A supplier to machine builders needs a six-axis collaborative arm with a wrist camera and a vacuum gripper. Its customers fit the arm into packing cells. There it picks three wrapped rolls at once from a table and sets them down on the next one. People work beside it without a fence, so it must feel contact and stop. Its load must not fall when the supply fails. No electric cable may hang outside the arm, where it would snag.

The cell provides the column, a control box with 48 V, real-time Ethernet and the camera's 5 V and USB on one M23 hybrid plug, and switched compressed air at 6 bar in a 6 mm hose. Customers also fit their own tools, so the full payload counts at the tool face.

The maker machines and assembles precision drives, 600 arms a year. Fitters work by hand at a bench with straight drivers and a small press. Tools should serve several joints where they can.

| Target | Value |
|---|---|
| Payload at the tool face, gripper included | 14 kg |
| Reach, shoulder axis to tool axis | 1100 mm |
| Repeatability | ±0.15 mm |
| Travel each way | 145°; first and last joint 240° |
| Joint speed | 100°/s for the first two, 130°/s for the rest |
| Arm mass, without gripper and whatever fits it to the column | 36 kg at most |
| Wrist's swing radius with camera, without gripper | 125 mm at most |
| Foot on the column | within 480 x 480 mm; four M10 threads on a 370 mm square |
| Supply | 48 V, 20 A lasting; 300 W on average |
| Tool face | ISO 9409-1-50-4-M6 |
| Protection | IP54 |
| Contact with people | ISO/TS 15066 |
| Rolls | 60 mm across, 330 mm long, 0.15 kg, upright at 65 mm pitch |

**Design reasoning**

## What 14 kg at 1100 mm asks of each joint

The payload weighs 14 x 9.81 = 137 N. Stretched out level, it puts 137 x 1.10 = 151 N m on the shoulder (J2) and 137 x 0.564 = 77 N m on the elbow (J3). With the arm's own weight I estimate 250 and 120 N m, to be confirmed by weighing. With the tool face turned outward, 155 instead of 106 mm from J4, both rise by 7 N m. At J4 the tool face can lie √(106² + 113²) = 155 mm off the axis, which gives 21 N m.

Lasting torque is motor torque x (ratio + 1) x 0.8. For J2 that is 2.9 x 121 x 0.8 = 280 N m.

| Axis | Needed, N m | Lasting / peak, N m | Speed | Motor, rpm of its limit |
|---|---|---|---|---|
| J1 | acceleration only | 280 / 353 | 120°/s | 2420 of 2500 |
| J2 | 250, at worst 257 | 280 / 353 | 120°/s | 2420 of 2500 |
| J3 | 120, at worst 127 | 137 / 157 | 180°/s | 3030 of 3100 |
| J4 | 21 + wrist | 33 / 54 | 150°/s | 2525 of 3100 |
| J5 | 137 x 0.113 = 15.5 + wrist | 33 / 54 | 150°/s | 2525 of 3100 |
| J6 | off-centre load | 33 / 54 | 180°/s | 3030 of 3100 |

Lifting at full speed, J2 gives 250 x 2.094 = 524 W. Through the gear that is 524 / 0.8 / 48 = 13.6 A before motor losses. J3 adds 120 x 3.14 / 0.8 / 48 = 9.8 A when both lift at full speed, so for a moment the two ask more than the lasting 20 A.

## Choices that shape the arm

| Question | Chosen | Rejected, and why |
|---|---|---|
| Elbow | forearm beside the upper arm, axes 131.5 mm apart | Both in one plane: folded 145°, the tubes overlap for (52.5 + 41) / (2 sin 17.5°) = 155 mm from the pivot |
| Gear | strain wave | Planetary: 3 arc minutes of backlash is 0.96 mm at 1100 mm |
| Drive sizes | three | Two, with the elbow's size in the wrist: 3 x 1.29 kg more at about 1 m adds 38 N m, and J2 would need 288 of its 280 |
| Brake | catch pin with slip clutch | Friction brake: its magnet must pull back a spring of about 325 N; the pin's spring gives 1.1 N |
| Gripper | cups on the rolls' ends | Fingers: the gaps between rolls are 5 mm |

Folded side by side, the tubes' waists keep 131.5 − 52.5 − 41 = 38 mm between them. At 163° of fold the ejector on the forearm would narrow this to about 10 mm, so the controller stops the elbow at 145°. There the ejector's axis lies √(45.5² + 92.3²) = 103 mm from the upper arm's, which leaves 103 − 25.3 − 52.5 = 25 mm, as much as fingers need by ISO 13854. With the ejector turned 4° nearer it would be 22 mm. Hands can still be caught there, and for them the arm relies on sensing contact.

## One drive layout in three sizes

From the output end come flange, gear with crossed roller bearing, motor, brake, two encoders and boards. Everything on the axis below the cap is hollow, so the cables run through it. J1 and J2 share one drive, and J4 to J6 another.

The output flange sits in a collar of the next link, held by radial countersunk screws that a straight driver reaches. A rubber band covers them.

The brake's clutch slips at 2 x 0.25 x 325 N x 23.4 mm = 3.8 N m on the large motor. That is 3.8 x 121 = 460 N m at the joint, and I size the structure for it. Gear friction can add a quarter, which makes 575 N m. Twelve M5 screws at 70 mm radius then carry 2 x 575 / (12 x 0.07) = 1.4 kN each in tilting. Whether the screws' grip and the castings bear this has still to be worked out.

## Tubes between castings

The upper arm is a tube of 105 mm with a 3.5 mm wall. At 575 N m it sees 21 MPa, of about 240 at yield, so stiffness sets its size. A separate tube also lets the arm's length change without a new casting die. Twenty M5 screws hold its root, at 2 x 575 / (20 x 0.058) = 1.0 kN each.

The base's foot is 206 mm across and cannot reach threads on a 370 mm square. A steel plate of 430 x 430 x 12 mm joins them.

| Pieces | Material | Process, and what it asks |
|---|---|---|
| Base, joint housings, elbow bend | A356 | gravity die cast on sand cores, which form the undercut rooms; bores machined |
| Arm tubes | 6061-T6 | turned from extruded tube |
| Output flanges, tool flange | 7075-T6 | turned; short threads need a strong alloy |
| Input plates, cable tubes, seam rings, end module, tool plate | 6061-T6 | turned |
| Input shafts | 42CrMo4 | turned, seal track hardened and ground |
| Ratchets, preload plates | C45 | laser cut; ratchets hardened |
| Catch pins; bushes | 42CrMo4; brass | headed and ground; turned |
| Small brackets | DC01 | laser cut, bent |
| Caps, cap rings, camera housing | PC-ABS | injection moulded, with draft |
| Bands | EPDM | compression moulded |
| Camera bracket, tool arm, hose block | 6061-T6 | milled |
| Cup bar, cup brackets, heat bridges | 6063-T6 | sawn from extrusions |
| Ejector clamp | PA6 | injection moulded |
| Column plate | S235 | laser cut |
| Slip discs | phenolic laminate | laser cut |

Gears, frameless motors, bearings, seals, solenoids, encoder rings, camera, ejector, cups and fittings are bought.

## Camera and vacuum head

The lens sits 82 mm from the tool axis and looks along it. The housing's corner swings at 111 mm.

Three 50 mm cups hang on a slotted bar at 65 mm pitch and can slide to suit other work. Each holds 66 N against a roll's 1.5 N. A valve over each cup shuts when that cup stays open, so the others keep their grip. The ejector rides on the forearm, so the only hose across the wrist is the 4 mm vacuum hose.

## Cables that twist, hoses that loop

Supply and data pass from drive board to drive board. The camera's cable shares one braid with them, so neither winds round the other. The loom is tied on both sides of each joint. It twists by 270° / 240 mm = 1.1° a mm over J1, 180 / 150 = 1.2 over J4 and 270 / 165 = 1.6 over J6. The air and vacuum hoses run outside in loops between ties.

## Assembly and service

1. Glue each stator into its housing. Build shaft, bearings, rotor and gear as a cartridge, slide it in and screw it down.
2. Fit the output flange, then brake, encoders and boards from the cap end.
3. Put J1 on the open base, tie its cables, close the base and bolt it down.
4. Build upward, threading the loom before each seam closes.
5. Fit end module, camera, tool flange, caps, gripper and hoses.

Three screws free a cap and open the boards. A finger on the solenoid's plunger then releases that joint. Hang the arm in a sling first, or it falls. Keep fingers out of the elbow's fold too: without power nothing stops J3 at 145°, and at 163° the ejector leaves only about 10 mm.

## Check against the brief

| Target | Verdict |
|---|---|
| Payload | To be tested: at worst J2 has 280 N m for an estimated 257, and J3 137 for 127 |
| Reach | Met: 536.1 + 457.9 + 106 = 1100 mm |
| Repeatability | To be tested |
| Travel | Met at the elbow with 145°, at J4 and J5 with 180°, at J1 and J6 with 270°; in tight poses the controller stops earlier to keep links and tool apart. Missed at J2: at 145° the upper arm's near side would cross the column plate's level about 160 mm from J1's axis, and the plate reaches 215 mm. The base needs a riser, unless the buyer, who is still to be asked, can do with less |
| Speed | Met in open poses, away from people: 120°/s, and 150°/s or more; for hands the controller folds J3 more slowly, below |
| Arm mass | To be weighed: 32.5 kg by estimate, less than a tenth under the limit |
| Wrist's swing | Met: 111 mm |
| Foot | Met: 430 mm square, with holes on the 370 mm square |
| Supply | To be tested: J2 and J3 together can ask about 26 A for a moment, motor losses included; the buyer must confirm that the box gives this, or the controller must slow one of them; the 300 W average is not yet measured |
| Tool face | Met: four M6 on a 50 mm circle, 63 mm boss, 31.5 mm recess, 6 mm pin hole |
| IP54 | To be tested |
| Contact with people | Missed at full speed: J2 swings the tool face at 2.094 x 1.10 = 2.3 m/s, and with full load the standard's model allows about 280 N / √(17 kg x 25 N/mm) = 0.4 m/s against a chest. The controller needs a lower speed near people, to be set and tested; force is worked out from motor current |
| Load held without power | Arm: to be tested, with a short drop and highly loaded brake teeth, below. Rolls: missed if the air stops too |
| No outside electric cable | Met: all wires run inside, from one M23 hybrid socket in the base to the camera |
| Rolls | Pitch met: three cups at 65 mm; grip on the wrapped ends to be tested |

What I accept in exchange, or must still change:

- **Load centre.** J4 carries 14 kg only up to 33 / 137 = 0.24 m from its axis. That is at most 102 mm beyond the tool face, and less after the wrist's own weight.
- **Acceleration.** Stretched out with full load, J2 has an estimated 3 rad/s² left.
- **Drop at power loss.** The ratchet has four teeth, so J2 can turn 90 / 121 = 0.74° before it catches. That is 14 mm at full reach, and the other joints add to it. In motion the clutch slips further. When the supply fails, a buffer on each drive board must keep the motor's windings shorted, so that the arm sinks slowly, and hold the pin back until the motor is slow. This spares the teeth too; the buffer's size has to be worked out.
- **Brake teeth.** A power cut at top speed loads them close to yield by estimate. This needs a test.
- **Wear parts.** The loom over J6 and the hose loops bend tightly at the ends of travel. Their life has to be tested, and a time for changing them set.
- **Elbow fold.** The elbow could turn to 163°. A safety limit in the controller takes away the last 18°, to keep the ejector off fingers. A hand is thicker than the gap that remains, so the controller slows J3 as it folds, until the force measured there keeps to ISO/TS 15066. How slow that is has to be measured.
- **Air failure.** There is no reservoir, so the rolls drop. The ejector needs a non-return valve and, in place of its blow-off valve, a release valve that stays shut without current, wired straight into the forearm tube; how long the wrapped ends then hold must be tested.
- **Turn count.** If J1 or J6 is forced round while off, its turn must be confirmed by hand.

## What may still fall or pinch

The model that follows has neither the ejector's valves nor the buffers, and J3's folding speed for hands and the arm's speed near people are still to be measured. All of these hold up the arm's release. The model also lets J3 turn to 163°, as only the controller stops it at 145°.

design.py (build123d, millimetres) builds the pieces and their assembly, and ends with product, the parts list, where each made piece names the folder of its shop programs. Its other words: bodies: what moves as one, the first standing still; joins: how the copies of a body hold; joints: a tree, each at 0 in the pose drawn; couples: gears, screws, belts and cables; followers: pushed along until they touch; springs: their two ends; order: each copy with the way it comes from, and how far; show: about six seconds of the product at work; stands: false if it is held, hung or bolted down; mounted: what a wall, door or bench holds; yearly: how many are made in a year; spec: the ratings, loads, sizes and flows of such a product; drives: what moves each axis; tools: tool points with their payload; harnesses: wires and cables with their ends, holds and runs, cut to length. Part 1 of 4:

FILE: design.py
"""Six-axis collaborative arm, 14 kg at 1100 mm, with wrist camera and a three-cup vacuum head."""

from dataclasses import dataclass
from functools import cache
from math import asin, cos, degrees, pi, radians, sin, sqrt, tan

from build123d import *


# ---------------------------------------------------------------- axes
SHOULDER_HEIGHT = 165.2  # mounting face to J2
UPPER_ARM = 536.1  # J2 to J3
FOREARM = 457.9  # J3 to J4
SHOULDER_OFFSET = 181.8  # J1 to the upper arm's middle
ELBOW_OFFSET = 131.5  # upper arm's middle to the forearm's
WRIST_OFFSET = 106  # forearm to J5, and J4 to J6
FLANGE_OFFSET = 113.2  # J5 to the tool flange's face
POSE = (-37, 28, 92, -16, 100, -24)
# J1 and J6 go past a whole turn: their drives keep the count of turns in their memory, and the brakes hold them while the power is off.
TRAVEL = (270, 180, 163, 180, 180, 270)  # each way from zero, limited in software; the controller stops J3 at 145 already, for fingers, and keeps camera, tool and links off each other and the plate
SPEED = (120, 120, 180, 150, 150, 180)  # at most; for hands the controller slows J3 as it folds
BASE_TURN = 12
PLATE_TURN = -37  # pedestal plate under the base

# ---------------------------------------------------------------- fits and fasteners
PLAY = 0.02  # a side, on pilots and glued seats
SEAM_PLAY = 0.05  # a side, on the large turned pilots
TIGHT, TUBE_TIGHT = 0.012, 0.022  # a side, on pressed pins and on pressed tubes
SNUG, SLIDING = 0.005, 0.008  # a side: a bearing's inner ring is tight (k5), its outer ring slides (H7)
LEAD_IN = 0.5
PITCH = {2: 0.4, 3: 0.5, 4: 0.7, 5: 0.8, 6: 1, 8: 1.25, 10: 1.5}
CLEAR = {2: 2.4, 3: 3.4, 4: 4.5, 5: 5.5, 6: 6.6, 10: 11}
CAP_HEAD = {2: 3.8, 3: 5.5, 4: 7, 5: 8.5, 6: 10}
COUNTERBORE = {3: 6, 4: 8, 5: 9.5, 6: 11}
KEY = {2: 1.5, 3: 2.5, 4: 3, 5: 4, 6: 5}
LOW_KEY = {3: 2, 4: 2.5, 5: 3}  # button and countersunk heads
FLATS = {3: 5.5, 4: 7, 10: 16}
SUNK_HEAD = 2.24  # ISO 10642, in diameters
SUNK_BY = 0.2  # under a round face
CORD, THIN_CORD = 1.5, 1  # O-rings
CORD_GROOVE, THIN_GROOVE = (2, 1.2), (1.5, 0.75)  # wide, deep
CLOCK_PIN, CLOCK_DEPTH, CLOCK_SLOT = (4, 8), 5, 4.04  # a pin in each flange and spigot runs into a slot of the next link
SMALL_PIN = (3, 8)  # locates tool flange, camera bracket and camera
REAM = 0.02  # a pin's hole is so much under where it is pressed in, and over where it slips
SLOT_PLAY = 1  # a pin that only clocks a piece stands in a slot so much longer than wide
G18 = (9.728, 0.907)  # G1/8: diameter, pitch
BOARD_T = 1.6
CIRCLIPS = {22: (21, 1.2), 32: (30.3, 1.5), 42: (39.5, 1.75)}  # DIN 471, by shaft: groove, thickness
# Screws and standoffs that clamp metal go in with medium-strength threadlocker; those on plastics have a dry locking patch.
SCREWS = {"Button screw M3": ("ISO7380", 3, 8), "Button screw M4": ("ISO7380", 4, 10), "Board screw": ("ISO7380", 3, 5), "Brake screw": ("ISO7380", 3, 6), "Solenoid screw": ("ISO4762", 2, 4),
          "Bridge screw": ("ISO4762", 3, 30), "Flange screw": ("ISO4762", 4, 14), "Bracket screw": ("ISO4762", 4, 30), "Tool screw": ("ISO4762", 6, 12), "Arm screw": ("ISO4762", 6, 35), "Bar screw": ("ISO4762", 5, 12),
          "Button screw M5": ("ISO7380", 5, 8)}

# ---------------------------------------------------------------- seams and caps
BELLY_Z = 5  # where a barrel is widest
CROWN_EDGE, CROWN_H, SKIN_STEP = 5, 6, 0.5  # a cap's crown stands back from its side
BAND_T, BAND_STRETCH = 1.5, 0.01  # a band's bore is drawn as moulded, its outside as fitted
SEAM_GAP = 0.6  # between a collar and the housing that turns on it
BAND_GAP = 0.3
GASKET_T, GASKET_SQUEEZED, GASKET_W = 2, 1.4, 2.4  # closed-cell foam
LIP_T, LIP_H, LIP_PLAY = 1.2, 2.5, 0.1  # the cap ring's lip inside the cap
LUGS, LUG_ARC, LUG_T, LUG_H, PILOT_CUT = (0, 120, 240), 30, 1.8, 2.5, 0.7  # the cap ring's lugs bear in a pilot that is milled into the rim
BADGE_MARGIN, BADGE_DEPTH = 13, 0.4  # shallow field in the cap's top
DRAFT = 2

# ---------------------------------------------------------------- brake, encoders and boards, heights above the housing's shelf
WEB, SHEET_T, BEND_R = 6, 1.5, 1
RATCHET_Z, RATCHET_T, TEETH = 5, 2, 4
DISC_T, SLIP_SPRING_T, SLIP_STRIP = 0.5, 1.5, 0.35  # friction lining; the slip spring's gap, and the strip of its two nested turns
DISCS_Z = (RATCHET_Z - DISC_T, RATCHET_Z + RATCHET_T)
PLATES_Z = (0, SHEET_T + SLIP_SPRING_T, DISCS_Z[1] + DISC_T)
CIRCLIP_Z, FLAT_DEPTH = PLATES_Z[2] + SHEET_T, 0.7  # two flats on the shaft drive the preload plates
WASHER_STRIP = 0.45  # of the two nested turns of the bearings' wave washer; it is drawn as a plain ring
WAVE_PRELOAD = 0.2  # wave springs are drawn so far into what they press
BUSH_D, BUSH_COLLAR, BUSH_H, BUSH_FLOOR, BUSH_VENT = 12, 13.5, 4, -5, 2
CATCH_D, CATCH_L, CATCH_PLAY, CATCH_POCKET = 8, 8, 0.05, (5, 4.5)
BRAKE_STROKE = RATCHET_Z + RATCHET_T - BUSH_H  # released, the catch pin lies 1 under the ratchet
BRAKE_SPRING = dict(wire=0.3, outer=4.5, active_coils=5, free_length=11.5, fitted_length=BUSH_H - CATCH_L + CATCH_POCKET[1] - BUSH_FLOOR)  # 0.57 N engaged, 1.13 N released
SOLENOID_Z, SOLENOID, SOLENOID_SCREWS = 12, (13, 16, 20), (17, 27)
PLUNGER_D, PLUNGER_TOP, POLE_Z, ROD_D, ROD_X = 6, 38, 19, 2, 2.5  # the rod presses the catch pin outside the teeth; a finger on the plunger frees the joint
SOLENOID_BACK = ROD_X + SOLENOID[0] / 2
BRAKE_FOOT, BRAKE_SCREW, BRAKE_ARCH, BRAKE_LEDGE = (11, 8), (1, 11.5), 5, 33  # the solenoid's bracket, from the catch pin
TIE_FOOT, TIE_SCREW, TIE_Z = (10, 19), (-6.5, 6), 22  # the tie bracket, from its upright
FINGER_W, FINGER_HEAD, FINGER_WAIST = 4, 7, 3.5  # a cable tie lies in a finger's waist
GUIDE_WALL, GUIDE_SHANK, GUIDE_FLANGE, GUIDE_H, GUIDE_TAPER = 0.8, 2.5, (2.5, 1.2), 7, 0.2
ENCODER_T, ENCODER_LIP, SET_SCREW = 5, 1, (3, 5)
ENCODER_GAP = {1.28: 1.4, 1.5: 1.5}  # from a ring to the board, by the width of its poles
BRIDGE_W, BRIDGE_POST, BRIDGE_SEAT, BRIDGE_SCREW_Y = 38, (9.5, 17), 25.5, 14  # the heat bridge, from the row of transistors
GAP_PAD, GAP_PAD_SQUEEZED = (8, 3), 2.7
POSTS = (60, 180, 300)  # standoffs and cap screws, from the neck
BRAKE_TURN, LEAD_TURN = 120, 240  # solenoid and motor leads, from the neck
LEAD_HOLE = 12
BEARING_W, RACEWAY, WASHER_T, SEAL_W = 7, (2.6, 0.7), 1.2, 4
SEAL_GRIP = (0.1, 0.3)  # a side: in its bore, on the shaft
HUB_H, TUBE_COLLAR = 3, 1.2
FLEX_WALL, FLEX_BRIM, FLEX_RELIEF, EFFICIENCY = 0.6, 3, 1, 0.8
SLOTS, POLES, AIR_GAP, WINDING_RIM = 18, 16, 0.6, 1.8


@dataclass(eq=False)
class Drive:
    """One size of joint. z runs along its axis toward the cap, from the axis of the neck, which is x."""

    name: str
    r: float  # barrel at the seam
    belly: float
    crown: float  # barrel at the cap's top
    start: float  # the housing's end at the seam
    top: float
    rim: tuple  # slanted rim of the housing: height on the axis, angle
    seam: tuple  # between cap ring and cap
    band: float
    ring: float
    wall: float
    cap_wall: float
    flange_r: float
    flange_t: float
    screw: int
    screws: int
    lengths: tuple  # gear, spline and seam screws
    gear: tuple  # size, ratio
    gear_r: float
    gear_w: float
    gear_bolts: float
    spline_r: float
    spline_t: float
    spline_bolts: float
    flex_r: float
    plate_t: float
    journal: float
    bearing_r: float
    preload: tuple  # the bearings' wave washer: waves, free height, newtons
    shaft_bore: float
    tube: tuple  # cable tube: inner and outer radius
    stator_r: float
    air_gap_r: float
    stack: float
    winding: float
    shelf: float
    clutch_r: float
    brake_r: float  # to the catch pin
    tooth: tuple  # wide at its root and at its tip; radius into the ring
    slip: tuple  # the slip spring: waves, free height, newtons
    encoder_r: float
    track: tuple  # the encoder rings' master track: pole pairs, width of a pole
    bridge_r: float  # to the drive board's row of transistors
    post_r: float
    post_screw: int
    standoffs: tuple
    motor: tuple  # lasting and peak N m, rpm
    peak: float  # at the joint, where the drive limits it
    grams: tuple  # gear unit, motor, input bearing

    def __post_init__(s):
        s.ring_z = s.start - s.band - s.ring  # the next link's shoulder
        s.collar_r = s.r - BAND_T
        s.seam_screw_z = s.start - s.band + SUNK_HEAD * s.screw / 2 + SUNK_BY
        s.roller_z = s.start + s.screw + 0.5  # crossed roller bearing's face, over the screw heads
        s.spline_z = s.start + s.screw - s.spline_t
        s.face = s.spline_z - s.flange_t  # the output face
        s.spline_screw_z = s.face + s.flange_t / 2 + 0.5
        s.gear_top = s.spline_z + s.gear_w
        s.floor = s.gear_top + s.plate_t  # of the gear's bore
        s.gear_thread = s.roller_z + s.lengths[0] - s.floor
        s.rear_bearing_z = s.floor - 0.5 - BEARING_W
        s.seal_r, s.seal_z = s.journal + 3.5, s.floor + 0.5
        s.stack_z = s.floor + 1 + s.winding
        s.web_z, s.web_r = s.shelf - WEB, s.clutch_r + 2
        s.pocket_z = s.floor + 3 * s.screw + 4
        s.boss_r, s.lead_r, s.lead_z = s.stator_r + 4.5, s.stator_r + 3, s.stack_z + s.stack + 0.5
        s.rotor_seat, s.shaft_end = s.journal - 0.5, s.journal - 1.5
        s.encoder_board_z = s.shelf + s.standoffs[0]
        s.motor_ring_z = s.encoder_board_z - ENCODER_GAP[s.track[1]] - ENCODER_T
        s.output_ring_z = s.encoder_board_z + BOARD_T + ENCODER_GAP[s.track[1]]
        s.drive_board_z = s.encoder_board_z + BOARD_T + s.standoffs[1]
        s.cap_seat = s.drive_board_z + BOARD_T + s.standoffs[2]
        s.board_r, s.board_flat = s.post_r + 1.3 * s.post_screw, round(0.8 * s.post_r)
        s.circlip_r, s.circlip_t = CIRCLIPS[2 * s.shaft_end][0] / 2, CIRCLIPS[2 * s.shaft_end][1]
        s.rated = int(s.motor[0] * (s.gear[1] + 1) * EFFICIENCY)


LARGE = Drive("Large", r=76, belly=80, crown=75.5, start=-80, top=97, rim=(54, 19), seam=(65.5, 14), band=13, ring=7, wall=4, cap_wall=2.5,
              flange_r=70, flange_t=12, screw=5, screws=12, lengths=(45, 25, 12), gear=(32, 120), gear_r=71, gear_w=42, gear_bolts=66,
              spline_r=55, spline_t=11, spline_bolts=50, flex_r=41, plate_t=5.5, journal=22.5, bearing_r=29, preload=(5, 2.9, 275), shaft_bore=18, tube=(13, 15),
              stator_r=57.5, air_gap_r=35, stack=25, winding=7, shelf=17, clutch_r=25.5, brake_r=44, tooth=(8.5, 2, 14), slip=(5, 3.3, 325), encoder_r=27.5, track=(64, 1.28), bridge_r=37.5,
              post_r=68, post_screw=4, standoffs=(18, 15, 35), motor=(2.9, 4, 2500), peak=353, grams=(2700, 1350, 40))
MEDIUM = Drive("Medium", r=58.5, belly=61, crown=56, start=-60, top=84, rim=(40, 24), seam=(50.5, 19), band=11, ring=5.5, wall=3.5, cap_wall=2.2,
               flange_r=53, flange_t=11, screw=4, screws=12, lengths=(35, 20, 10), gear=(25, 100), gear_r=55, gear_w=34, gear_bolts=51,
               spline_r=42.5, spline_t=9, spline_bolts=38.5, flex_r=32, plate_t=4, journal=17.5, bearing_r=23.5, preload=(4, 2.8, 160), shaft_bore=14, tube=(11, 12.5),
               stator_r=46, air_gap_r=32, stack=18, winding=4.5, shelf=8.5, clutch_r=20, brake_r=33, tooth=(6, 1.8, 9), slip=(4, 3.6, 230), encoder_r=27.5, track=(64, 1.28), bridge_r=25,
               post_r=49.5, post_screw=3, standoffs=(18, 15, 30), motor=(1.7, 2.2, 3100), peak=157, grams=(1250, 720, 29))
SMALL = Drive("Small", r=43.5, belly=46, crown=41.5, start=-44, top=66, rim=(32, 23), seam=(39.5, 18), band=8.5, ring=3.5, wall=3.5, cap_wall=2,
              flange_r=38.5, flange_t=10, screw=3, screws=8, lengths=(30, 16, 8), gear=(17, 100), gear_r=40, gear_w=26.5, gear_bolts=37,
              spline_r=30, spline_t=6.5, spline_bolts=27, flex_r=22, plate_t=3.5, journal=12.5, bearing_r=18.5, preload=(3, 2.4, 85), shaft_bore=9.5, tube=(7.5, 8.75),
              stator_r=25, air_gap_r=17.5, stack=14, winding=4, shelf=12.5, clutch_r=14.5, brake_r=25, tooth=(4.5, 2.5, 3), slip=(3, 2.8, 110), encoder_r=17.5, track=(32, 1.5), bridge_r=19,
              post_r=35, post_screw=3, standoffs=(18, 10, 16), motor=(0.42, 0.8, 3100), peak=54, grams=(520, 160, 22))
DRIVES = (LARGE, LARGE, MEDIUM, SMALL, SMALL, SMALL)
GUIDE_SIZE = {LARGE: LARGE, MEDIUM: SMALL, SMALL: SMALL}  # only the wrist's thin trunk passes the elbow


@dataclass(eq=False)
class TubeEnd:
    """Where a tube meets a casting: the tube sits on a spigot, and its screws lie under a band."""

    r: float
    at: float  # from the joint's axis
    band: float
    seat: float
    length: float
    screw: int
    screws: int
    screw_l: int
    pin_turn: float = 0  # on the spigot

    def __post_init__(e):
        e.collar_r, e.bore, e.screw_z = e.r - BAND_T, e.seat - 1.5 * e.screw - 0.5, e.band - SUNK_HEAD * e.screw / 2 - BAND_T


UPPER_ROOT = TubeEnd(r=64, at=90, band=17, seat=58, length=22, screw=5, screws=20, screw_l=12)
UPPER_TIP = TubeEnd(r=55, at=74, band=14, seat=49.5, length=20, screw=4, screws=16, screw_l=10)
FORE_ROOT = TubeEnd(r=47, at=64, band=14, seat=41, length=20, screw=4, screws=16, screw_l=10)
FORE_TIP = TubeEnd(r=43.5, at=58, band=12, seat=38.5, length=16, screw=3, screws=12, screw_l=8, pin_turn=180)
UPPER_TUBE = dict(length=UPPER_ARM - UPPER_ROOT.at - UPPER_TIP.at, root=UPPER_ROOT, tip=UPPER_TIP, waist=52.5, bore=49, flares=(130, 110))
FORE_TUBE = dict(length=FOREARM - FORE_ROOT.at - FORE_TIP.at, root=FORE_ROOT, tip=FORE_TIP, waist=41, bore=38, flares=(110, 70))
BLEND_WRAP = 80  # degrees round the barrel that a neck's blend reaches
BEND_WALL = 4

# ---------------------------------------------------------------- base and pedestal plate
PLATE_SIDE, PLATE_T, PLATE_CORNER, PLATE_EDGE = 430, 12, 35, 0.5
COLUMN_Z = 118  # top of the cell's column over the work table, on which the rolls stand
PLATE_HOLE, PLATE_HOLES = 12, ((185, 185), (185, 60), (60, 185), (125, 125))  # in each quarter
BASE_R, FOOT_H, BASE_WALL = 103, 10, 6
BASE_H = SHOULDER_HEIGHT + LARGE.ring_z
BOLT_R, BOLT_SEAT, SCALLOP_R, SCALLOP_BACK = 90, 12, 16, (13.3, 13.8)
BASE_PIN_R, BASE_PIN, BASE_SLOT = 90, (6, 16), 8  # one pin stands in a hole, the other in a slot
BASE_MOUTH, COVER_R, COVER_T, COVER_BOLTS, COVER_RECESS = 60, 72, 3, 66, 3.5
BASE_SOCKET_Z, BASE_SOCKET_Y, BASE_SOCKET_THREAD, BASE_SOCKET_L = 32, 84, (25, 1.5), 10  # the trunk's plug passes the thread
BASE_SOCKET_SEAT, TONGUE, TONGUE_TOP, TONGUE_TIE = 32, (10, 36, 5), 18, 47  # the cables are tied to a cast tongue behind the socket

# ---------------------------------------------------------------- end module, in J6's frame
MODULE_END, MODULE_BORE = -97, 32
LIGHT_H, LIGHT_T, LIGHT_SLOT, LIGHT_SQUEEZE = 3, 2, 10, 0.5
LIGHTS = (90, 150, 210, 270)  # windows behind the light ring
TOOL_SHOULDER, TOOL_EDGE, TOOL_BLEND = -109, 4, 1.5
MODULE_BOLTS, MODULE_SCREWS, MODULE_SCREW_Z = 37.5, (45, 135, 225, 315), -104.5
ISO_BOSS, ISO_BOLTS, ISO_RECESS, ISO_DEPTH, ISO_PIN = 31.5, 25, 15.75, 6, 6  # ISO 9409-1-50-4-M6
ISO_GRIP, ISO_PIN_DEPTH = 7, 8.5  # blind, to keep the wrist tight
TOOL_BOARD_R, TOOL_BOARD_POSTS, TOOL_STANDOFF = 30, 25, 6
TOOL_POSTS = (0, 112.5, 247.5)
TOOL_FLOOR = MODULE_END - 3
TOOL_BOARD_Z = TOOL_FLOOR + TOOL_STANDOFF
PORT_SEAT, PANEL_L = 42, 11  # spot faces and threads of sockets and button
SOCKET_TURNS, SOCKET_Z, SOCKET_THREAD = (245, 290), -66, (8, 0.5)
SOCKET_NOSE, SOCKET_NUT, SOCKET_CAP = 5.5, (10, 2), (9.6, 5.5)
SOCKET_COLLAR, SOCKET_L = 10, 16  # inside the module
MODULE_MOUNT_TURN, MODULE_MOUNT_Z = 100, -73  # the trunk's last tie
BUTTON_TURN, BUTTON_Z, BUTTON_THREAD = 180, -70, (12, 0.75)

# ---------------------------------------------------------------- camera pod
POD_X, POD_WALL = 82, 2.4  # to the lens
POD_TOP, POD_SEAM, POD_W = -49, -88, 80
POD_BODY = (67, 106, POD_W, 4, 10)  # in plan: from, to, wide, inner and outer corner
POD_SPINE = (53, 80, 70, 4, 4)  # the narrower step toward the end module
GROOVE_W, GROOVE_DEPTH, GROOVE_START = 4, 4, 6  # down both sides of the shell, between spine and body
HOOD_DRAFT, HOOD_EDGE, HOOD_BROW, SPINE_TOP = 4, 5, 11, -52  # the hood's outer face curves in by its brow
POD_DRAFT, POD_EDGE = 1, 2.7
BEZEL_H = 8  # the pod's front stands back from its sides
PAD_X, ROOT_END, ROOT_W, ROOT_TOP, ROOT_SADDLE = 40, 62, 58, -60, 44.2  # the bracket's root wraps round the end module
ROOT_SCREW_Y, ROOT_HOLE_Z, ROOT_HOLE, ROOT_PIN = 11, -78, 11, (13, -84.5)
DECK_END, DECK_T, DECK_HOLE = 100, 4, 16
POD_POST_Y, POD_STANDOFFS = 25, (55, 12)
LIGHT_BOARD_Z = POD_SEAM - POD_STANDOFFS[0] - BOARD_T
POD_FLOOR = LIGHT_BOARD_Z - POD_STANDOFFS[1]
HOOD_POST, HOOD_STANDOFF, INSERT_D, INSERT_L = (POD_X - 6, 19), 25, 4, 6
LAP_H, LAP_T, POD_TAPE = 2, 1.1, (52, 6)  # the hood's skirt over the shell's lip; foam tape round the bracket: from, wide
CAMERA, LENS, CAMERA_SCREW_Y = (29, 30, 30), (18, 34), 11.5
WINDOW_D, WINDOW_T, WINDOW_HOLE = 38, 1.5, 33
KEYS_Z, KEY_D, KEY_PITCH, KEY_STRIP_T = -66, 6, 8, 5

# ---------------------------------------------------------------- vacuum head and its air supply
HEAD_TURN = 30  # from the flange's pin
TOOL_PLATE_R, TOOL_PLATE_T, TOOL_HUB = 50, 18, 5
TOOL_SCREW_SUNK = 13
BAR_X, BAR, BAR_ENDS, BAR_BORE = -54, 20, (-85, 96), 4.2  # 20 x 20 profile, slot 6
BAR_SLOT = ((3, 0), (3, 1.8), (5.5, 1.8), (5.5, 3.4), (2.9, 6))  # half of it: across, deep
SLOT_NUT = (10, 0.8, 5)  # long; from and to, under the bar's face
ARM_END, ARM_STEP, ARM_W, ARM_T, ARM_FOOT = -28, -48, 40, 23, 7
ARM_SCREW, BAR_SCREW_Y = (-36, 11), 12
ARM_Z = -FLANGE_OFFSET - TOOL_PLATE_T
BAR_Z = ARM_Z - ARM_T
BAR_FRONT, BAR_MIDDLE = BAR_X - BAR / 2, BAR_Z - BAR / 2
ANGLE, ANGLE_T, ANGLE_W, ANGLE_HOLE = 25, 3, 36, 14.5  # the cups' brackets slide along the bar to suit the work
CUP_X, CUP_PITCH, CUP_D, CUP_H, NIPPLE_H, PORT_L = -78, 65, 50, 38, 7, 6
STEM_FLATS, STEM_HEAD, STEM_L, STEM_THREAD, STEM_NUT = 17, 12, 18, (14, 1), 4
STEM_Z = BAR_Z - ANGLE
FITTING, FITTING_R, FITTING_HEX = (9, 14), 4.8, (12, 3.5)  # a push-in fitting's mouth: high, out
BLOCK, BLOCK_TONGUE, BLOCK_PORT, BLOCK_SWIVEL = (25, 24), 16, 14, 30  # the hose block on the bar's end
BLOCK_X, BLOCK_TOP = BAR_X + (BAR - BLOCK[0]) / 2, BAR_Z + ANGLE_T
GALLERY_D = 8.8
ROLL_D, ROLL_L, RIBBON_Z, RIBBON = 60, 330, 120, (10, 0.3)  # the work
EJECTOR_X, EJECTOR_TURN = 195, -58  # with the elbow folded by 145 degrees, it leaves fingers 25 beside the upper arm
EJECTOR_TAIL = ((-92, 60, 6), (-84, 61, 11), (-55, 67, 17), (-28, 72, 21))  # round sections: along the forearm, off its axis, radius
EJECTOR_LIFT, EJECTOR_R = 74, 24  # under the strap
EJECTOR_BOWL = ((-12, 76, 26.5), (4, 77.5, 28), (20, 78, 28), (40, 70, 20), (55, 63, 14))
EJECTOR_NOSE, EJECTOR_LOBE, EJECTOR_GAUGE = (85, 59, 9), ((-2, 26), -33, 54, 10), (50, 66, 12, 23)
EJECTOR_FOOT, EJECTOR_FEET = 49, (-19, 33)
FILTER_R, FILTER_L = 8, 35
CLAMP_X, CLAMP_W, CLAMP_T, CLAMP_GAP = 7, 68, 3, 6  # two half shells round the forearm
CLAMP_R = FORE_TUBE["waist"] + CLAMP_T
CLAMP_RIM = CLAMP_R - 0.3
CLIP_PITCH, CLIP, CLIP_LOCK, CLIP_TURN = 26, (9, 0.7), (9, 16, 12), 175  # worm-drive clips, DIN 3017
STRAP_X, STRAP_W, BUCKLE, BUCKLE_TURN = -20, 12, (10, 26, 16), 95
ROOT_TIE, FORE_TIE, UPPER_TIE, TIE = 113, 293, 345, (4.8, 1.3)
TIP_TIE, ELBOW_TIE, WRIST_TIE = 452, MEDIUM.start - 9, SMALL.start - SMALL.band  # on the black bands
TIE_HEAD, TIE_HEAD_TURNS = (6, 7, 8), (150, 174, 75)  # at the forearm's root, on its middle and on the upper arm
AIR_HOSE, VACUUM_HOSE = (6, 4), (4, 2.5)
TIE_MOUNT, MOUNT_DEPTH = (16, 8, 4), 45  # inside the arm tubes, from their ends

# ---------------------------------------------------------------- headers and their nets
BUS_IN, BUS_OUT = ("IN_RX_P", "IN_RX_N", "IN_TX_P", "IN_TX_N"), ("OUT_TX_P", "OUT_TX_N", "OUT_RX_P", "OUT_RX_N")
TRUNK_POLES = (4, 4, 4, 2, 2, 2, 2)  # wires a pole, into each drive and the tool board
TRUNK_AMPS = (20, 19, 14, 4, 3.2, 2.4, 1.2)  # lasting
PHASES, BRAKE_NETS, LIGHT_NETS, WINDING_NETS = ("U", "V", "W"), ("+48V", "BRAKE"), ("+24V", "LIGHT"), ("WINDING", "GND")
ENCODER_NETS = ("+5V", "GND", "SCK", "MISO", "MOSI", "CS_MOTOR", "CS_OUTPUT", "CS_MONITOR", "GND", "PERMIT")
KEY_NETS = ("KEY1", "KEY2", "KEY3", "GND")
TOOL_HEADERS = {"J2": (215, 18, ("TOOL_24V", "DI0", "DI1", "DI2", "DO0", "DO1", "DO2", "GND")), "J3": (290, 20, ("TOOL_24V", "DI3", "DO3", "AI", "GND")),
                "J4": (160, 21, ("FREE", "GND")), "J5": (0, 15.5, (*LIGHT_NETS, *KEY_NETS))}  # turn, radius, nets
BRAKE_HEADER_Y, ENCODER_HEADER_Y, LIGHT_HEADER = -14, 17, (0, -17)
WINDING_HEADER_Y = {LARGE: 25, MEDIUM: 25, SMALL: 14}


def trunk_nets(k, bus):
    """Section k's nets, in pairs across its two-row plugs. The elbow's board fuses the thin wires of the wrist."""
    plus = "WRIST_48V" if k == DRIVES.index(SMALL) and bus is BUS_OUT else "+48V"
    return (plus,) * TRUNK_POLES[k] + ("GND",) * TRUNK_POLES[k] + (*bus[:2], "GND", "GND", *bus[2:])  # the screens lie between the pairs


def trunk_pins(k):
    row = TRUNK_POLES[k] + 3
    return [pin for n in range(1, row + 1) for pin in ((n, n + row) if TRUNK_POLES[k] > 2 else (2 * n - 1, 2 * n))]  # Micro-Fit, JST PHD


def header_radius(s, turn):
    """Of a drive board's trunk header: at 0 toward the neck, at 180 for the cable tube."""
    return s.post_r - 3.5 * s.screw if turn else s.board_flat - 2.2 * s.screw


UP = (Align.CENTER, Align.CENTER, Align.MIN)
DOWN = (Align.CENTER, Align.CENTER, Align.MAX)
FLIP = Rot(180, 0, 0)
SIDEWAYS = Rot(0, 90, 0) * Rot(0, 0, 180)  # z along x, x along z


# ================================================================ sketches and features that many pieces share
def chamfered(corners):
    """A closed outline; a corner (r, z, c) is broken by c."""
    points = []
    for before, here, after in zip(corners[-1:] + corners, corners, corners[1:] + corners[:1]):
        corner = Vector(here[:2])
        ends = [corner + (Vector(other[:2]) - corner).normalized() * here[2] for other in (before, after)] if len(here) > 2 else [corner]
        points += [(p.X, p.Y) for p in ends]
    return points


def section(corners):
    """Half section of a round piece, to be revolved about z."""
    return Face(Wire.make_polygon([(r, 0, z) for r, z in chamfered(corners)]))


def hoop(inner, outer, z, height, edge=None):
    """Half section of a plain ring."""
    broken = (edge,) if edge else ()
    return section([(inner, z, *broken), (outer, z, *broken), (outer, z + height, *broken), (inner, z + height, *broken)])


def circle_of(radius, z, turns):
    return [Rot(0, 0, turn) * Pos(radius, 0, z) for turn in turns]


def evenly(count, phase=0.0):
    return [(k + phase) * 360 / count for k in range(count)]


def radial(radius, z, turns):
    """Places on a cylinder, each with its z outward."""
    return [place * Rot(0, 90, 0) for place in circle_of(radius, z, turns)]


def flipped(places):
    return [place * FLIP for place in places]


def thread_depths(d, grip, pitch=None):
    """How deep a blind hole is tapped and drilled for a screw that goes in by grip."""
    pitch = pitch or PITCH[d]
    return round(grip + 1.7 * pitch, 1), round(grip + 3.5 * pitch, 1)


@cache
def tapped_hole(d, grip, pitch=None):
    tapped, drilled = thread_depths(d, grip, pitch)
    core = (d - (pitch or PITCH[d])) / 2
    return Solid.revolve(section([(0, 0), (d / 2, 0), (d / 2, -tapped), (core, -tapped), (core, -drilled), (0, -drilled - 0.6 * core)]), 360, Axis.Z)


def reamed_hole(d, depth):
    core = d / 2 - 0.1
    return Solid.revolve(section([(0, 0), (d / 2, 0), (d / 2, -depth), (core, -depth), (core, -depth - 1), (0, -depth - 1 - 0.6 * core)]), 360, Axis.Z)


@cache
def sunk_hole(d, depth):
    mouth, shank = SUNK_HEAD * d / 2 + SUNK_BY, CLEAR[d] / 2
    return Solid.revolve(section([(0, 0.1), (mouth + 0.1, 0.1), (shank, shank - mouth), (shank, -depth), (0, -depth)]), 360, Axis.Z)


@cache
def pin_slot(way):
    """For a clocking pin that stands along z; it opens along x."""
    with BuildPart() as slot:
        with BuildSketch(Plane((way * 4.5, 0, -1))):
            SlotCenterToCenter(10, CLOCK_SLOT)
        extrude(amount=CLOCK_PIN[1])
    return slot.part


def pair(x, y, z):
    return [Pos(x, y, z), Pos(x, -y, z)]


def slanted(height, angle, lift=0.0):
    """A cap's seam: it rises toward the neck."""
    return Plane(Pos(0, 0, height) * Rot(0, -angle, 0)).offset(lift)


# ================================================================ skin
def barrel_radius(s, z):
    arc = Edge.make_three_point_arc((s.r, s.start), (s.belly, BELLY_Z), (s.crown, s.top))
    return arc.arc_center.X + sqrt(arc.radius**2 - (z - arc.arc_center.Y) ** 2)


@cache
def barrel(s, inset=0.0):
    """The bellied body that housing, cap ring and cap are cut from."""
    with BuildPart() as body:
        with BuildSketch(Plane.XZ) as half:
            with BuildLine():
                side = ThreePointArc((inset - s.r, s.start), (inset - s.belly, BELLY_Z), (inset - s.crown, s.top))
                Polyline(side @ 1, (0, s.top), (0, s.start), side @ 0)
            make_face()
            if inset:
                with Locations((0, s.top)):
                    Rectangle(4 * s.r, 2 * inset, mode=Mode.SUBTRACT)
            fillet(half.vertices().sort_by_distance((-s.crown, s.top, 0))[0], CROWN_EDGE - inset)
        revolve()
    return body.part


def neck(s, r, end):
    """The side branch: round at its end, and running out tangent to the barrel."""
    up, down = s.rim[0] + s.crown * tan(radians(s.rim[1])), -s.start - 0.2
    rows = [[] for _ in range(8)]
    for turn in evenly(24):
        across, high = -sin(radians(turn)), -cos(radians(turn))
        wrap, z = radians(BLEND_WRAP) * across, (up - down) / 2 * high**2 + (up + down) / 2 * high
        mouth = Vector(end, r * across, r * high)
        corner = Vector(min((barrel_radius(s, mouth.Z) - mouth.Y * sin(wrap)) / cos(wrap), end - 2), mouth.Y, mouth.Z)
        foot = Vector(cos(wrap), sin(wrap)) * (barrel_radius(s, z) - 0.15) + Vector(0, 0, z)
        for k in range(7):
            rows[k].append(mouth * (1 - k / 6) ** 2 + corner * 2 * (k / 6) * (1 - k / 6) + foot * (k / 6) ** 2)
        rows[7].append(Vector(-5, mouth.Y / 2, mouth.Z / 2))
    wires = [Wire([Edge.make_spline(row, periodic=True, parameters=list(range(len(row) + 1)))]) for row in rows]
    return Solid(Shell([Face(wires[0]), *Shell.make_loft(wires[:7]).faces(), *Shell.make_loft(wires[6:], ruled=True).faces(), Face(wires[7])])).fix()


def neck_frame(s):
    """Where the joint that sits in a housing's collar lies, in the housing's frame."""
    return Pos(SHOULDER_OFFSET if s is LARGE else WRIST_OFFSET, 0, 0) * SIDEWAYS


def spigot_frame(end):
    return Pos(end.at, 0, 0) * SIDEWAYS


@cache
def housing_body(s, end=None):
    with BuildPart() as body:
        add(barrel(s))
        add(neck(s, end.r, end.at) if end else neck(s, s.r, neck_frame(s).position.X + s.ring_z))
    return body.part


@cache
def housing_room(s, end=None):
    """The cored room round the motor's boss, under the cap and in the neck."""
    r, x, bore = (end.r, end.at, end.bore) if end else (s.r, neck_frame(s).position.X + s.face, s.flange_r - 4)
    with BuildPart() as room:
        add(barrel(s, s.wall))
        revolve(SIDEWAYS * section([(0, 0), (r - 5, 0), (r - 5, x - 5 - (r - 5 - bore)), (bore, x - 5), (bore, x + 40), (0, x + 40)]), Axis.X)
        with BuildSketch(Plane.XZ) as drive:
            Polygon((0, s.start - 1), (0, s.shelf), (-s.boss_r, s.shelf), (-s.boss_r, s.pocket_z), (-s.r - 0.5, s.pocket_z), (-s.r - 0.5, s.start - 1), align=None)
            fillet(drive.vertices().sort_by_distance((-s.boss_r, s.pocket_z, 0))[0], 3)
        revolve(mode=Mode.SUBTRACT)
        with Locations(*circle_of(s.stator_r, s.shelf, POSTS)):  # ribs that carry the standoffs
            Box(s.belly, s.post_screw + 5, s.shelf - s.pocket_z + 1, align=(Align.MIN, Align.CENTER, Align.MAX), mode=Mode.SUBTRACT)
        if s is SMALL:
            with Locations(*circle_of(s.web_r, s.shelf, [BRAKE_TURN])):  # ledge for the brake
                Box(s.belly, BRAKE_LEDGE, WEB, align=(Align.MIN, Align.CENTER, Align.MAX), mode=Mode.SUBTRACT)
        if not end:  # room for the neighbour's hub and cable tube
            revolve(neck_frame(s) * hoop(0, s.tube[1] + 6, s.face - HUB_H - TUBE_COLLAR - 3, 10), Axis.X)
    return room.part


def housing_bores(s):
    """Seats of gear and stator."""
    stator = s.stator_r + PLAY
    return [(0, s.start), (s.gear_r + LEAD_IN, s.start), (s.gear_r, s.start + LEAD_IN), (s.gear_r, s.floor), (stator, s.floor, LEAD_IN),
            (stator, s.stack_z + s.stack), (s.stator_r - 0.8, s.stack_z + s.stack), (s.stator_r - 0.8, s.web_z), (s.web_r, s.web_z), (s.web_r, s.shelf), (0, s.shelf)]


def cap_pilot(s):
    """Centre and radius of the round seat in the slanted rim."""
    near, far = (barrel_radius(s, rim_height(s, turn)) for turn in LUGS[:2])
    return 2 * (near - far) / 3, (near + 2 * far) / 3 - s.wall + PILOT_CUT


def rim_height(s, turn):
    return s.rim[0] + s.r * cos(radians(turn)) * tan(radians(s.rim[1]))


def brake_frame(s):
    """On the shelf at the catch pin, with x outward."""
    return circle_of(s.brake_r, s.shelf, [BRAKE_TURN])[0]


def bridge_frame(s):
    return circle_of(s.bridge_r, s.shelf, [LEAD_TURN])[0]


def tie_frame(s):
    return Pos(s.board_flat + SHEET_T, 0, s.shelf)


def bridge_screw_places(z):
    return pair(sum(BRIDGE_POST) / 2, BRIDGE_SCREW_Y, z)


def shelf_threads(s):
    """For the solenoid's bracket, the tie bracket and, in the larger drives, the heat bridge."""
    places = [brake_frame(s) * at for at in pair(*BRAKE_SCREW, 0)] + [tie_frame(s) * at for at in pair(*TIE_SCREW, 0)]
    return places + [bridge_frame(s) * at for at in bridge_screw_places(0) if s is not SMALL]


def collar_section(s):
    """The collar of the next link, which takes the output flange."""
    return section([(s.flange_r - 3.9, s.ring_z), (s.collar_r, s.ring_z), (s.collar_r, s.start - SEAM_GAP), (s.flange_r - 3.9, s.start - SEAM_GAP)])


def collar_bore(s):
    mouth = s.start - SEAM_GAP
    return section([(0, s.face), (s.flange_r, s.face), (s.flange_r, mouth - LEAD_IN), (s.flange_r + LEAD_IN, mouth), (0, mouth)])


def spigot_section(end, bore):
    return section([(bore, 0), (end.seat - SEAM_PLAY, 0), (end.seat - SEAM_PLAY, end.length, LEAD_IN), (bore, end.length)])


def seam_places(s, radius):
    return radial(radius, s.seam_screw_z, evenly(s.screws, 0.5))


def tube_places(end, radius):
    return radial(radius, end.screw_z, evenly(end.screws, 0.5))


def flange_pin(s):
    """The joint's zero: its encoder is set to this pin on the bench."""
    return radial(s.flange_r, s.start - SEAM_GAP - CLOCK_PIN[0], [0])[0]


def spigot_pin(end, turn):
    return radial(end.seat, CLOCK_PIN[0], [turn])[0]


# ================================================================ links
@cache
def make_housing(s, end=None):
    """A joint's casting. Its neck ends in a tube's spigot or, without one, in a collar for the neighbouring joint."""
    frame = spigot_frame(end) if end else neck_frame(s)
    with BuildPart() as housing:
        add(housing_body(s, end))
        split(bisect_by=slanted(*s.rim), keep=Keep.BOTTOM)
        revolve(frame * (spigot_section(end, end.bore - 1) if end else collar_section(s)), Axis.X)
        add(housing_room(s, end), mode=Mode.SUBTRACT)
        revolve(section(housing_bores(s)), mode=Mode.SUBTRACT)
        with Locations((cap_pilot(s)[0], 0, rim_height(s, 180) + 0.5)):
            Cylinder(cap_pilot(s)[1], s.top, align=UP, mode=Mode.SUBTRACT)
        with Locations(*circle_of(s.lead_r, s.floor, [LEAD_TURN])):  # the motor's leads slide in along this groove
            Cylinder(LEAD_HOLE / 2, s.shelf - s.floor, align=UP, mode=Mode.SUBTRACT)
        with Locations(*flipped(circle_of(s.gear_bolts, s.floor, evenly(s.screws, 0.5)))):
            add(tapped_hole(s.screw, s.gear_thread), mode=Mode.SUBTRACT)
        with Locations(*circle_of(s.post_r, s.shelf, POSTS)):
            add(tapped_hole(s.post_screw, 2 * s.post_screw), mode=Mode.SUBTRACT)
        with Locations(brake_frame(s)):
            add(reamed_hole(BUSH_D, WEB + 0.5), mode=Mode.SUBTRACT)
        with Locations(*shelf_threads(s)):
            add(tapped_hole(3, WEB + 0.5), mode=Mode.SUBTRACT)
        if end:
            with Locations(*[frame * place for place in tube_places(end, end.seat)]):
                Cylinder(end.screw / 2, end.seat - end.bore + 1, align=DOWN, mode=Mode.SUBTRACT)
            with Locations(frame * spigot_pin(end, end.pin_turn)):
                Cylinder((CLOCK_PIN[0] - REAM) / 2, end.seat - end.bore + 1, align=DOWN, mode=Mode.SUBTRACT)
        else:
            revolve(frame * collar_bore(s), Axis.X, mode=Mode.SUBTRACT)
            with Locations(*[frame * place for place in seam_places(s, s.collar_r)]):
                add(sunk_hole(s.screw, s.collar_r - s.flange_r + 1), mode=Mode.SUBTRACT)
            with Locations(frame * flange_pin(s)):
                add(pin_slot(-1), mode=Mode.SUBTRACT)
    return housing.part


def bend_sections(hollow=False):
    """The quarter turn from J3's seam to the forearm; the room inside it narrows to the seats at both ends."""
    top, reach = ELBOW_OFFSET + MEDIUM.ring_z, FORE_ROOT.at
    first, last = MEDIUM.r - MEDIUM.flange_r + 4, FORE_ROOT.r - FORE_ROOT.bore - 0.5
    circles = []
    for k in range(11):
        turn, share = k * pi / 20, sin(k * pi / 20) ** 2
        wall = BEND_WALL + (first - BEND_WALL) * (1 - k / 10) ** 5 + (last - BEND_WALL) * (k / 10) ** 5
        swing = reach + (top - reach) * share
        plane = Plane((reach - swing * cos(turn), 0, top - swing * sin(turn)), x_dir=(cos(turn), 0, sin(turn)), z_dir=(sin(turn), 0, -cos(turn)))
        circles.append(Wire.make_circle(MEDIUM.r + (FORE_ROOT.r - MEDIUM.r) * share - wall * hollow, plane))
    return circles


def bend_wall():
    outer, inner = bend_sections(), bend_sections(True)
    return Solid(Shell([*Shell.make_loft(outer).faces(), *Shell.make_loft(inner).faces(), Face(outer[0], [inner[0]]), Face(outer[-1], [inner[-1]])])).fix()


def make_elbow_bend():
    joint, end = Pos(0, 0, ELBOW_OFFSET), spigot_frame(FORE_ROOT)
    with BuildPart() as bend:
        add(bend_wall())
        revolve(joint * collar_section(MEDIUM))
        revolve(joint * collar_bore(MEDIUM), mode=Mode.SUBTRACT)
        revolve(end * spigot_section(FORE_ROOT, FORE_ROOT.bore), Axis.X)
        with Locations(*[joint * place for place in seam_places(MEDIUM, MEDIUM.collar_r)]):
            add(sunk_hole(MEDIUM.screw, MEDIUM.collar_r - MEDIUM.flange_r + 1), mode=Mode.SUBTRACT)
        with Locations(*[end * place for place in tube_places(FORE_ROOT, FORE_ROOT.seat)]):
            Cylinder(FORE_ROOT.screw / 2, FORE_ROOT.seat - FORE_ROOT.bore + 1, align=DOWN, mode=Mode.SUBTRACT)
        with Locations(joint * flange_pin(MEDIUM)):
            add(pin_slot(-1), mode=Mode.SUBTRACT)
        with Locations(end * spigot_pin(FORE_ROOT, FORE_ROOT.pin_turn)):
            Cylinder((CLOCK_PIN[0] - REAM) / 2, FORE_ROOT.seat - FORE_ROOT.bore + 1, align=DOWN, mode=Mode.SUBTRACT)
    return bend.part


def make_tube(length, root, tip, waist, bore, flares):
    """An arm tube along z, flared toward both ends."""
    with BuildPart() as tube:
        with BuildSketch(Plane.XZ):
            with BuildLine():
                middle = Line((waist, flares[0]), (waist, length - flares[1]))
                low = TangentArc(middle @ 0, (root.r, root.band), tangent=(0, -1))
                high = TangentArc(middle @ 1, (tip.r, length - tip.band), tangent=(0, 1))
                Polyline(low @ 1, (root.collar_r, root.band), (root.collar_r, 0), (bore, 0), (bore, length), (tip.collar_r, length), (tip.collar_r, length - tip.band), high @ 1)
            make_face()
        revolve()
        for end, frame in ((root, Pos()), (tip, Pos(0, 0, length) * FLIP)):
            revolve(frame * section([(0, 0), (end.seat + LEAD_IN, 0), (end.seat, LEAD_IN), (end.seat, end.length + 1), (0, end.length + 1)]), mode=Mode.SUBTRACT)
            with Locations(*[frame * place for place in tube_places(end, end.collar_r)]):
                add(sunk_hole(end.screw, end.collar_r - end.seat + 1), mode=Mode.SUBTRACT)
            with Locations(frame * spigot_pin(end, 0)):
                add(pin_slot(1), mode=Mode.SUBTRACT)
    return tube.part


def scallop(grown=0.0):
    """The pocket over one mounting bolt, open outward and upward."""
    rings = [Pos(BOLT_R - back + r + 20, 0, z) * SlotCenterToCenter(40, 2 * (r + grown), mode=Mode.PRIVATE).wire()
             for z, r, back in ((BOLT_SEAT - grown, SCALLOP_R, SCALLOP_BACK[0]), (BASE_H, SCALLOP_R + 2, SCALLOP_BACK[1]))]
    return Solid.make_loft(rings)


@cache
def base_skin():
    pocket = scallop()
    with BuildPart() as skin:
        revolve(section([(0, 0), (BASE_R, 0), (BASE_R - 0.3, FOOT_H), (LARGE.r, BASE_H), (0, BASE_H)]))
        with PolarLocations(0, 4, 45):
            add(pocket, mode=Mode.SUBTRACT)
    return skin.part


@cache
def base_room():
    """The cored inside of the base."""
    pocket, throat = scallop(BASE_WALL), LARGE.flange_r - 4
    with BuildPart() as room:
        revolve(section([(0, -20), (BASE_MOUTH, -20), (BASE_MOUTH, FOOT_H), (BASE_R - BASE_WALL - 1, FOOT_H, 4), (LARGE.r - BASE_WALL + 3, BASE_H - 9),
                         (throat, BASE_H - 5), (throat, BASE_H + 40), (0, BASE_H + 40)]))
        with PolarLocations(0, 4, 45):
            add(pocket, mode=Mode.SUBTRACT)
        with Locations(*radial(BASE_SOCKET_Y - BASE_SOCKET_L, BASE_SOCKET_Z, [90])):  # pad behind the socket
            Cylinder(BASE_SOCKET_SEAT / 2 + 4, 30, align=UP, mode=Mode.SUBTRACT)
        with Locations((0, BASE_SOCKET_Y - BASE_SOCKET_L - TONGUE[1], TONGUE_TOP)):
            for width, length in ((TONGUE[0], TONGUE[1] + 1), (TONGUE[0] + 6, TONGUE[2])):
                Box(width, length, TONGUE[2], align=(Align.CENTER, Align.MIN, Align.MAX), mode=Mode.SUBTRACT)
    return room.part


def make_base():
    joint = Pos(0, 0, SHOULDER_HEIGHT)
    skin, room = base_skin(), base_room()
    with BuildPart() as base:
        add(skin)
        revolve(joint * collar_section(LARGE))
        add(room, mode=Mode.SUBTRACT)
        revolve(joint * collar_bore(LARGE), mode=Mode.SUBTRACT)
        Cylinder(COVER_R + 0.5, COVER_RECESS, align=UP, mode=Mode.SUBTRACT)
        with Locations(*[joint * place for place in seam_places(LARGE, LARGE.collar_r)]):
            add(sunk_hole(LARGE.screw, LARGE.collar_r - LARGE.flange_r + 1), mode=Mode.SUBTRACT)
        with Locations(joint * flange_pin(LARGE)):
            add(pin_slot(-1), mode=Mode.SUBTRACT)
        with PolarLocations(BOLT_R, 4, 45):
            Cylinder(CLEAR[10] / 2, BOLT_SEAT, align=UP, mode=Mode.SUBTRACT)
        with BuildSketch():
            with Locations((BASE_PIN_R, 0)):
                Circle(BASE_PIN[0] / 2)
            with Locations((-BASE_PIN_R, 0)):
                SlotOverall(BASE_SLOT, BASE_PIN[0] + REAM)
        extrude(amount=FOOT_H + 1, mode=Mode.SUBTRACT)
        with PolarLocations(COVER_BOLTS, 4):
            Cylinder(3 / 2, FOOT_H, align=UP, mode=Mode.SUBTRACT)
        with Locations(*radial(BASE_SOCKET_Y, BASE_SOCKET_Z, [90])):
            Cylinder(BASE_SOCKET_SEAT / 2, 20, align=UP, mode=Mode.SUBTRACT)
            Cylinder(BASE_SOCKET_THREAD[0] / 2, BASE_SOCKET_L, align=DOWN, mode=Mode.SUBTRACT)
    return base.part


def make_base_cover():
    with BuildPart() as cover:
        Cylinder(COVER_R, COVER_T, align=UP)
        with Locations(*circle_of(COVER_BOLTS, COVER_T, evenly(4))):
            add(sunk_hole(3, COVER_T), mode=Mode.SUBTRACT)
    return cover.part


def pedestal_outline():
    with BuildSketch() as outline:
        RectangleRounded(PLATE_SIDE, PLATE_SIDE, PLATE_CORNER)
        with PolarLocations(0, 4):
            with Locations(*PLATE_HOLES):
                Circle(PLATE_HOLE / 2, mode=Mode.SUBTRACT)
    return outline.sketch


def make_pedestal_plate():
    with BuildPart() as plate:
        extrude(pedestal_outline(), PLATE_T)
        with PolarLocations(BOLT_R, 4, 45 - PLATE_TURN):
            Hole(10 / 2)
        with PolarLocations(BASE_PIN_R, 2, -PLATE_TURN):
            Hole((BASE_PIN[0] - REAM) / 2)
        chamfer([edge for face in plate.faces().filter_by(Plane.XY) for edge in face.edges()], PLATE_EDGE)
    return plate.part


# ================================================================ caps, rings and bands
def cap_notch(s, grown=0.0):
    """The drafted notch of one cap screw; grown by the wall, its boss inside the cap."""
    floor = s.cap_seat + s.cap_wall - grown
    rings = [Pos(s.post_r + 10, 0, z) * SlotCenterToCenter(20, 2 * (s.post_screw + 1 + grown + (z - floor) * tan(radians(DRAFT))), mode=Mode.PRIVATE).wire() for z in (floor, s.top + 1)]
    return Solid.make_loft(rings)


@cache
def cap_room(s):
    boss = cap_notch(s, s.cap_wall)
    with BuildPart() as room:
        add(barrel(s, s.cap_wall))
        with Locations(*circle_of(0, 0, POSTS)):
            add(boss, mode=Mode.SUBTRACT)
    return room.part


@cache
def make_cap(s):
    notch, room, badge = cap_notch(s), cap_room(s), s.crown - BADGE_MARGIN - s.cap_wall
    with BuildPart() as cap:
        add(barrel(s).split(Plane.XY.offset(s.top - CROWN_H), Keep.BOTTOM))
        add(Pos(0, 0, SKIN_STEP) * barrel(s, SKIN_STEP))
        add(room, mode=Mode.SUBTRACT)
        split(bisect_by=slanted(*s.seam), keep=Keep.TOP)
        with Locations(*circle_of(0, 0, POSTS)):
            add(notch, mode=Mode.SUBTRACT)
        with Locations(*circle_of(s.post_r, s.cap_seat, POSTS)):
            Cylinder(CLEAR[s.post_screw] / 2, s.cap_wall, align=UP, mode=Mode.SUBTRACT)
        with Locations((0, 0, s.top)):
            Cone(badge - 1, badge, BADGE_DEPTH, align=DOWN, mode=Mode.SUBTRACT)
    return cap.part


def cap_lug(s, turn):
    """A rib inside the cap ring that goes on into the housing's pilot."""
    (centre, r), reach, draft = cap_pilot(s), s.r / 3, DRAFT / 3
    with BuildPart() as lug:
        with BuildSketch(Plane((centre, 0, rim_height(s, turn) + reach))):
            SlotArc(Edge.make_circle(r - LIP_PLAY - LUG_T / 2, start_angle=turn - LUG_ARC / 2, end_angle=turn + LUG_ARC / 2), LUG_T + 2 * reach * tan(radians(draft)))
        extrude(amount=-2 * reach, taper=draft)
        split(bisect_by=slanted(*s.rim, -LUG_H), keep=Keep.TOP)
        split(bisect_by=slanted(*s.seam, LIP_H), keep=Keep.BOTTOM)
    return lug.part

@cache
def make_cap_ring(s):
    ribs, lip = [cap_lug(s, turn) for turn in LUGS], barrel(s, s.cap_wall + LIP_PLAY + LIP_T / 3)
    lugs = [rib.split(slanted(*s.seam, -0.5), Keep.BOTTOM) + (rib & lip) for rib in ribs]  # above the seam they stay inside the lip
    with BuildPart() as ring:
        add(barrel(s).split(slanted(*s.seam), Keep.BOTTOM))
        add(barrel(s, s.cap_wall + LIP_PLAY).split(slanted(*s.seam, LIP_H), Keep.BOTTOM))
        add(barrel(s, s.cap_wall + LIP_PLAY + LIP_T), mode=Mode.SUBTRACT)
        split(bisect_by=slanted(*s.rim, GASKET_SQUEEZED), keep=Keep.TOP)
        add(lugs)
    return ring.part


def gasket_ellipse(s):
    """Middle and half axes of the housing's slanted rim."""
    rise, stretch = tan(radians(s.rim[1])), 1 / cos(radians(s.rim[1]))
    near, far = (barrel_radius(s, s.rim[0] + side * s.r * rise) for side in (1, -1))
    return (near - far) / 2 * stretch, (near + far) / 2 * stretch - 0.2, barrel_radius(s, s.rim[0]) - 0.2


@cache
def make_cap_gasket(s):
    middle, long, short = gasket_ellipse(s)
    with BuildPart() as gasket:
        with BuildSketch():
            with Locations((middle, 0)):
                Ellipse(long, short)
                Ellipse(long - GASKET_W, short - GASKET_W, mode=Mode.SUBTRACT)
        extrude(amount=GASKET_T)
    return gasket.part


def seam_ring_profile(s):
    return [(s.collar_r + 0.05, s.ring_z), (s.r, s.ring_z, 0.3), (s.r, s.ring_z + s.ring, 0.3), (s.collar_r + 0.05, s.ring_z + s.ring)]


@cache
def make_seam_ring(s):
    with BuildPart() as ring:
        revolve(section(seam_ring_profile(s)))
    return ring.part


@cache
def make_band(seam):
    """The rubber band over the screws of a joint's seam or a tube's end."""
    with BuildPart() as band:
        revolve(hoop(seam.collar_r * (1 - BAND_STRETCH), seam.r, 0, seam.band - BAND_GAP))
    return band.part


# ================================================================ a drive's turned pieces
def flange_profile(s):
    rim, seat, hub, bore = s.start - SEAM_GAP - 0.2, s.spline_z - BEARING_W - WASHER_T, s.face - HUB_H, s.bearing_r + SLIDING
    return [(s.tube[1], hub, LEAD_IN), (s.tube[1] + 3.5, hub, LEAD_IN), (s.tube[1] + 3.5, s.face), (s.flange_r - SEAM_PLAY, s.face, LEAD_IN), (s.flange_r - SEAM_PLAY, rim, LEAD_IN),
            (s.spline_r, rim, LEAD_IN), (s.spline_r, s.spline_z), (bore, s.spline_z, LEAD_IN), (bore, seat), (s.tube[1], seat)]


def flange_groove(s):
    """Floor radius and lower edge of the O-ring's groove."""
    return s.flange_r - CORD_GROOVE[1], s.face + 1.8


def flange_o_ring(s):
    return 2 * (s.flange_r - CORD)


def brim_radius(s):
    """Where the flexspline's diaphragm ends and its clamped brim begins."""
    return s.spline_r + 2.5


def plate_o_ring(s):
    return 2 * brim_radius(s) + 1


def seam_grip(s):
    return s.lengths[2] + SUNK_BY - (s.collar_r - s.flange_r)


@cache
def make_output_flange(s):
    floor, z = flange_groove(s)
    with BuildPart() as flange:
        revolve(section(flange_profile(s)))
        revolve(hoop(floor, s.flange_r, z, CORD_GROOVE[0]), mode=Mode.SUBTRACT)
        with Locations(*flipped(circle_of(s.spline_bolts, s.face, evenly(s.screws)))):
            CounterBoreHole(CLEAR[s.screw] / 2, COUNTERBORE[s.screw] / 2, s.spline_screw_z - s.face, s.flange_t)
        with Locations(*seam_places(s, s.flange_r)):
            add(tapped_hole(s.screw, seam_grip(s)), mode=Mode.SUBTRACT)
        with Locations(flange_pin(s)):
            add(reamed_hole(CLOCK_PIN[0] - REAM, CLOCK_DEPTH), mode=Mode.SUBTRACT)
    return flange.part


def cable_tube_profile(s):
    (bore, r), hub, seat, top = s.tube, s.face - HUB_H, s.spline_z - BEARING_W - WASHER_T, s.output_ring_z + ENCODER_T - ENCODER_LIP
    return [(bore, hub - TUBE_COLLAR, 0.8), (r + 1.5, hub - TUBE_COLLAR), (r + 1.5, hub), (r + TUBE_TIGHT, hub), (r + TUBE_TIGHT, seat), (r - PLAY, seat + LEAD_IN), (r - PLAY, top, 0.3), (bore, top, 0.2)]


@cache
def make_cable_tube(s):
    with BuildPart() as tube:
        revolve(section(cable_tube_profile(s)))
    return tube.part


def input_plate_profile(s):
    low, high, stop, seat = s.rear_bearing_z, s.seal_z + SEAL_W, s.seal_r - 0.8, s.bearing_r + SLIDING
    return [(seat, low, LEAD_IN), (s.bearing_r + 2.5, low, LEAD_IN), (s.bearing_r + 2.5, s.gear_top), (s.gear_r - SEAM_PLAY, s.gear_top, 0.3), (s.gear_r - SEAM_PLAY, s.floor, LEAD_IN),
            (s.seal_r + 2, s.floor), (s.seal_r + 2, high, 0.3), (s.seal_r, high, LEAD_IN), (s.seal_r, s.seal_z), (stop, s.seal_z), (stop, low + BEARING_W), (seat, low + BEARING_W)]


@cache
def make_input_plate(s):
    with BuildPart() as plate:
        revolve(section(input_plate_profile(s)))
        revolve(hoop(s.bearing_r + 2.5, brim_radius(s), s.gear_top, FLEX_RELIEF), mode=Mode.SUBTRACT)  # the diaphragm flexes here
        revolve(hoop(plate_o_ring(s) / 2, plate_o_ring(s) / 2 + THIN_GROOVE[0], s.gear_top, THIN_GROOVE[1]), mode=Mode.SUBTRACT)
        with Locations(*circle_of(s.gear_bolts, s.floor, evenly(s.screws, 0.5))):
            Hole(CLEAR[s.screw] / 2)
    return plate.part


def input_shaft_profile(s):
    low, top, j = s.spline_z - BEARING_W + 0.2, s.motor_ring_z + ENCODER_T - ENCODER_LIP, s.journal + SNUG
    cam, collar = s.journal + 1 + TUBE_TIGHT, s.spline_z + s.spline_t + 1
    return [(s.shaft_bore, low, 0.3), (j, low, LEAD_IN), (j, s.spline_z), (cam, s.spline_z, 0.3), (cam, collar), (s.journal + 2, collar), (s.journal + 2, s.rear_bearing_z), (j, s.rear_bearing_z),
            (j, s.stack_z, 0.2), (s.rotor_seat - PLAY, s.stack_z), (s.rotor_seat - PLAY, s.shelf, 0.2), (s.shaft_end - PLAY, s.shelf), (s.shaft_end - PLAY, top, 0.3), (s.shaft_bore, top, 0.3)]


@cache
def make_input_shaft(s):
    """The track of the seal's lip is induction hardened, and plunge ground."""
    with BuildPart() as shaft:
        revolve(section(input_shaft_profile(s)))
        revolve(hoop(s.circlip_r, s.journal, s.shelf + CIRCLIP_Z, s.circlip_t + 0.1), mode=Mode.SUBTRACT)  # DIN 471 groove
        with Locations(*circle_of(s.shaft_end - FLAT_DEPTH, s.shelf, evenly(2))):
            Box(2, s.journal, 20, align=(Align.MIN, Align.CENTER, Align.MIN), mode=Mode.SUBTRACT)
    return shaft.part


# ================================================================ brake, heat bridge and cable holders, from the shelf up
# The ratchet lies between two linings on the motor's shaft. The catch pin stops only the ratchet, whose long teeth spring;
# the motor then slips at 3.8, 2.1 and 0.7 N m (friction 0.25), 1.8 times what the loaded arm puts on it and half of what the gears bear for a moment.
@cache
def make_slip_disc(s):
    with BuildPart() as disc:
        revolve(hoop(s.shaft_end + 0.2, s.clutch_r, 0, DISC_T))
    return disc.part
